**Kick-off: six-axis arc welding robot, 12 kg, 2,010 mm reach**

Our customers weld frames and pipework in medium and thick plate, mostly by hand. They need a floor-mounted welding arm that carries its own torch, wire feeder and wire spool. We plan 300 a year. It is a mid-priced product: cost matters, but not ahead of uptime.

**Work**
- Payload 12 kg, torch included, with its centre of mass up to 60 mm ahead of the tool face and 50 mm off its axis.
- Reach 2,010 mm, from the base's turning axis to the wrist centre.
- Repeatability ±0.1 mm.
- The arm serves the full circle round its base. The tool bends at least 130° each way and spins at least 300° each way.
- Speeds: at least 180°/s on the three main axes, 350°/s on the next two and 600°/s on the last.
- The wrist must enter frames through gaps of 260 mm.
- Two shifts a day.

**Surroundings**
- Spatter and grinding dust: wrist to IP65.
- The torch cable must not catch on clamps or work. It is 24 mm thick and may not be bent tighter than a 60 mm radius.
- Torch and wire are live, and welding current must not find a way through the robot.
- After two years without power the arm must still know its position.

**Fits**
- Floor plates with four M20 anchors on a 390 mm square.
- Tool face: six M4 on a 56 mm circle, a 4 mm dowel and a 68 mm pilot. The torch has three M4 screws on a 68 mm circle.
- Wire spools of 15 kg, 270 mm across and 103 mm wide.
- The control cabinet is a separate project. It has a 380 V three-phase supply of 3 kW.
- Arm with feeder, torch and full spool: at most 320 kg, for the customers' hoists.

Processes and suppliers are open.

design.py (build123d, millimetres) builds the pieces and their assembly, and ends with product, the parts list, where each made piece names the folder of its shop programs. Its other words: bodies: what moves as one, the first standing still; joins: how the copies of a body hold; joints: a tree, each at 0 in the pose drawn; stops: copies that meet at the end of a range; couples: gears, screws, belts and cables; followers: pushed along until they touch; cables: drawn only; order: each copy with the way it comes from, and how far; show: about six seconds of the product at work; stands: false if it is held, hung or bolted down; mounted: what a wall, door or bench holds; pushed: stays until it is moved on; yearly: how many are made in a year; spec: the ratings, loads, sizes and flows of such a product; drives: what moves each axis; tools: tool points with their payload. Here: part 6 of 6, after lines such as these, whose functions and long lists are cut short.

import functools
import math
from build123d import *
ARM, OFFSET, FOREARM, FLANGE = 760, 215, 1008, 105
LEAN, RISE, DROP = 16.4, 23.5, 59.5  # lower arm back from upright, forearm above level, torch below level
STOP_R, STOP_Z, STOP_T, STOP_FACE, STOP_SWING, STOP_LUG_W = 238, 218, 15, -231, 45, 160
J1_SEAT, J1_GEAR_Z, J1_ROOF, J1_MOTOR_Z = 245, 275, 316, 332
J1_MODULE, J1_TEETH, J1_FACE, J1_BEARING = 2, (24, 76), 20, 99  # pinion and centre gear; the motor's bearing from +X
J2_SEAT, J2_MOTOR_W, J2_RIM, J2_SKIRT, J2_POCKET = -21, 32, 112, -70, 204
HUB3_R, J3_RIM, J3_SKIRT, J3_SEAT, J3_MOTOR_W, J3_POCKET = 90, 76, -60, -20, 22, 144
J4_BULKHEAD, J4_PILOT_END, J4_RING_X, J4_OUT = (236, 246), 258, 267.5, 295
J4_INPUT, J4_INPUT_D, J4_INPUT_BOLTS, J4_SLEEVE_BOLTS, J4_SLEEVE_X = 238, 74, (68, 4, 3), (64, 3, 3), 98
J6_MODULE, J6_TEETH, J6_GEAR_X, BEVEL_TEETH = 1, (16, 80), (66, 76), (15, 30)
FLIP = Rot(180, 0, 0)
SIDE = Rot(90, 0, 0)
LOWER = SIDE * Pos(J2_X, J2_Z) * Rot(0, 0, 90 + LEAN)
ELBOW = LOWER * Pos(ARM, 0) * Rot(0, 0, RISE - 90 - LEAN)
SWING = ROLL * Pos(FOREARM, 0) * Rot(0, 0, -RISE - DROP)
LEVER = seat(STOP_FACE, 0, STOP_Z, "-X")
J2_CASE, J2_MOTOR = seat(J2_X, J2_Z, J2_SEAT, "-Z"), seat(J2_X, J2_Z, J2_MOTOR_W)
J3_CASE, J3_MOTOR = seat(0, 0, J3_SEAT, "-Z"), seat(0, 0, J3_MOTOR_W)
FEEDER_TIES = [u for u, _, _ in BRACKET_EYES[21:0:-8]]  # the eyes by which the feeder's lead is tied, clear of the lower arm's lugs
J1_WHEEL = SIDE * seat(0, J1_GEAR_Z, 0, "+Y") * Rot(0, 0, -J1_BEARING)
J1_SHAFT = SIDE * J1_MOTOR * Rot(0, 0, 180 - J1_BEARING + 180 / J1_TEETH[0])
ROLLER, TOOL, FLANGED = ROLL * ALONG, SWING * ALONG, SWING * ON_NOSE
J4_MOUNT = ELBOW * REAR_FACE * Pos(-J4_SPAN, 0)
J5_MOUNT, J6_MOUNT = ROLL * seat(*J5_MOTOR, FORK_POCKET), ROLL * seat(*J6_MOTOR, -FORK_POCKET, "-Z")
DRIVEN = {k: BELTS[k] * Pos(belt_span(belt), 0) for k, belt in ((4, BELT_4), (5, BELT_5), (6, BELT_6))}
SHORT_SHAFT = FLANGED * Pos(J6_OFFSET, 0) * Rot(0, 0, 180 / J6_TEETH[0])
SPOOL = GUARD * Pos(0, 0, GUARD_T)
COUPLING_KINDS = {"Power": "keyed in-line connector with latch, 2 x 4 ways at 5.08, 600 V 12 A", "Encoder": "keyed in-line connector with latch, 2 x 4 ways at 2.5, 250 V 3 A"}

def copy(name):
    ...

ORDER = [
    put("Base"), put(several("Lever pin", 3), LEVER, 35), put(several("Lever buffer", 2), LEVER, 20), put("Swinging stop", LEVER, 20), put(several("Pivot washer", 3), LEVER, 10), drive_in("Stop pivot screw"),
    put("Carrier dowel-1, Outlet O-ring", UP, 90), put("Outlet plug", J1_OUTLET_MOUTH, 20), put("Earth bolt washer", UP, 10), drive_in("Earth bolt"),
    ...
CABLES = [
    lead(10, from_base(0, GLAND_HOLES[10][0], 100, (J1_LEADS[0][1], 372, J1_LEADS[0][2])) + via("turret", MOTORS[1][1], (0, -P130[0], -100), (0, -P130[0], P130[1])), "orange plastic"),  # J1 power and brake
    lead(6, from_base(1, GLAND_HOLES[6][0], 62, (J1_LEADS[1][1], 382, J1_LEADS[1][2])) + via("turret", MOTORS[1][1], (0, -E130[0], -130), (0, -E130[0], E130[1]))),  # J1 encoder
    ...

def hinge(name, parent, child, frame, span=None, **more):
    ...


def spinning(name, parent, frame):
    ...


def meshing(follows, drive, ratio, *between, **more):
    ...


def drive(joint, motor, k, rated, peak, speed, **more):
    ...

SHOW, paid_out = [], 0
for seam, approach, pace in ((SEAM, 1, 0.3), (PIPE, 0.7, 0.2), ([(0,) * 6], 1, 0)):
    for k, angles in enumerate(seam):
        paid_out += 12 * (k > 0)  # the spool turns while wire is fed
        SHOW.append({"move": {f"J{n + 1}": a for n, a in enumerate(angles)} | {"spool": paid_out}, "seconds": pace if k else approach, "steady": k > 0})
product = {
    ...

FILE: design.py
    "joins": [[copy(a), copy(b), how] for a, b, how in [
        ("Guard band", "Guard back", "weld"), ("J1 shaft seal", "Turret", "press"), ("Flange seal", "Nose cap", "press"), ("Sealing cap", "Swing body", "press"),
        ("Harness bush-1", "Shoulder hub cover", "press"), ("Harness bush-2", "Elbow hub cover", "press"), ("Entry grommet", "Elbow housing", "press"), ("Torch cable bush", "Rear cover", "press"),
        ("Flange grommet", "Tool flange", "press"), ("Tool dowel", "Tool flange", "press"), ("Stop pin", "Turret", "press"), ("Sleeve bush", "J1 cable sleeve", "press"), ("Clamp grommet", "Clamp plate", "press"),
        ("Elbow seal", "Elbow housing", "press"), ("Guide bush", "Wrist fork", "press"), ("Guide tube", "Torch cable bush", "press"), ("Swing dowel", "Swing body", "press"),
        ("Carrier dowel-1", "Base", "press"), ("Carrier dowel-2", "Lower arm", "press"), ("Carrier dowel-3", "Lower arm", "press"), ("Tube dowel-1", "Forearm tube", "press"), ("Tube dowel-2", "Wrist fork", "press"),
        *[join for k in (1, 2) for join in ((f"Lever buffer-{k}", f"Lever pin-{k + 1}", "press"), (f"Lead grommet-{k}", "J4 plate", "press"), (f"Backup cell-{k}", f"Cell clip-{k}", "clamp"),
                                            (f"Lead tie-{k}", "Guide tube", "tie"), (f"Pinion bearing outer-{k}", "Pinion sleeve", "glue"))],
        ("J4 bearing inner", "J4 drive shaft", "press"), ("J4 bearing outer", "J4 plate", "press"), ("Trunnion bearing inner", "Trunnion", "press"), ("Trunnion bearing outer", "Wrist fork", "glue"),
        ("Input bearing inner", "J6 input shaft", "press"), ("Input bearing outer", "Trunnion", "press"), ("J6 ring gear", "Tool flange", "press"), ("Lead seal", "Wrist fork", "press"),
        ("Pinion pin", "J6 input shaft", "press"), ("Pinion pin", "Bevel pinion", "press"), ("Wheel pin", "J6 pinion shaft", "press"), ("Wheel pin", "Bevel wheel", "press"),
        *[(f"Pinion bearing inner-{k}", "J6 pinion shaft", "press") for k in (1, 2)], *[(f"Plate dowel-{k}", "Elbow housing", "press") for k in (1, 2)],
        *[("Coupling tie", f"{kind} socket-{k}", "tie") for kind in COUPLING_KINDS for k in (1, 2)], ("Coupling tie", "Tie base", "tie"), ("Tie base", "Junction cover", "glue"),
        *[(f"Feeder lead tie-{k + 1}", "Feeder bracket", "tie") for k in range(len(FEEDER_TIES))],
        ("Flange bearing inner", "Tool flange", "press"), ("Tail seal", "Swing body", "press")]],
    "joints": [
        hinge("J1", "base", "turret", Pos(0, 0, J1_SEAT), (-180, 180)),
        hinge("J2", "turret", "lower arm", LOWER * Pos(0, 0, J2_SEAT), (-165 - LEAN, 90 - LEAN)),
        hinge("J3", "lower arm", "elbow", ELBOW * Pos(0, 0, J3_SEAT), (-85 - RISE + LEAN, 160 - RISE + LEAN)),
        hinge("J4", "elbow", "forearm", ROLLER * Pos(0, 0, J4_OUT), (-180, 180)),
        hinge("J5", "forearm", "swing", SWING, (-160 + RISE + DROP, 145 + RISE + DROP)),
        hinge("J6", "swing", "flange", FLANGED * Pos(0, 0, FLANGE), (-360, 360)),
        spinning("J1 gear", "turret", J1_WHEEL), spinning("J1 rotor", "turret", J1_SHAFT), spinning("J2 rotor", "turret", SIDE * J2_MOTOR), spinning("J3 rotor", "elbow", ELBOW * J3_MOTOR),
        spinning("J4 input", "elbow", ROLLER * Pos(0, 0, J4_INPUT)), spinning("J4 rotor", "elbow", J4_MOUNT * FLIP),
        spinning("J5 input", "forearm", DRIVEN[5]), spinning("J5 rotor", "forearm", J5_MOUNT),
        spinning("J6 shaft", "swing", SHORT_SHAFT * Pos(0, 0, 40)), spinning("J6 input", "swing", DRIVEN[6]), spinning("J6 rotor", "forearm", J6_MOUNT),
        hinge("spool", "turret", "spool", SPOOL * Pos(0, 0, 60), holds_by=["Spool spindle-1", "Spool hub-1"]),
        hinge("swinging stop", "base", "swinging stop", LEVER, (-STOP_SWING, STOP_SWING), holds_by="load"),  # the turret's stop pin knocks it over onto a buffer, which ends J1 about a degree past each end of its range
    ],
    "stops": [{"joint": "swinging stop", "at": at, "between": ["Swinging stop-1", f"Lever buffer-{k}"]} for k, at in ((1, -STOP_SWING), (2, STOP_SWING))],
    "followers": [{"joint": "swinging stop", "between": ["Swinging stop-1", "Stop pin-1"], "pushed": True}],
    "couples": [
        meshing("J1 gear", "J1", -36.75, "J1 reducer input", "J1 reducer carrier", unit=True),
        meshing("J1 rotor", "J1 gear", -J1_TEETH[1] / J1_TEETH[0], "J1 pinion", "J1 centre gear"),
        meshing("J2 rotor", "J2", 121, "J2 reducer input", "J2 reducer carrier", unit=True),
        meshing("J3 rotor", "J3", -126, "J3 reducer input", "J3 reducer carrier", unit=True),
        meshing("J4 input", "J4", -30, "J4 reducer input", "J4 reducer output", unit=True),
        meshing("J4 rotor", "J4 input", None, "J4 motor pulley", "J4 driven pulley", belt="J4 belt-1"),
        meshing("J5 input", "J5", -50, "J5 reducer input", "J5 reducer output", unit=True),
        meshing("J5 rotor", "J5 input", None, "J5 motor pulley", "J5 driven pulley", belt="J5 belt-1"),
        meshing("J6 shaft", "J6", -J6_TEETH[1] / J6_TEETH[0], "J6 pinion shaft", "J6 ring gear"),
        meshing("J6 input", "J6 shaft", -BEVEL_TEETH[1] / BEVEL_TEETH[0], "Bevel pinion", "Bevel wheel"),
        meshing("J6 rotor", "J6 input", None, "J6 motor pulley", "J6 driven pulley", belt="J6 belt-1"),
    ],
    "drives": [drive("J1", "Large motor", 1, 980, 2450, 200), drive("J2", "Large motor", 2, 1225, 3060, 220), drive("J3", "J3 motor", 1, 410, 1030, 220),
               drive("J4", "Wrist motor", 1, 30, 48, 400), drive("J5", "Wrist motor", 2, 25, 56, 430), drive("J6", "J6 motor", 1, 10, 25, 720, **{"with": "J5"})],
    "tools": [{"on": "Tool flange-1", "at": list((FLANGED * Pos(0, 0, FLANGE)).position), "payload_kg": 12}],
    "cables": CABLES,
    "order": ORDER,
    "show": SHOW,
    "stands": False, "mounted": ["Base-1"],
    "spec": {"grams": 283000, "volts": 380, "watts": 3000, "mates": [["Tool flange-1", "PCD 56"]]},
}
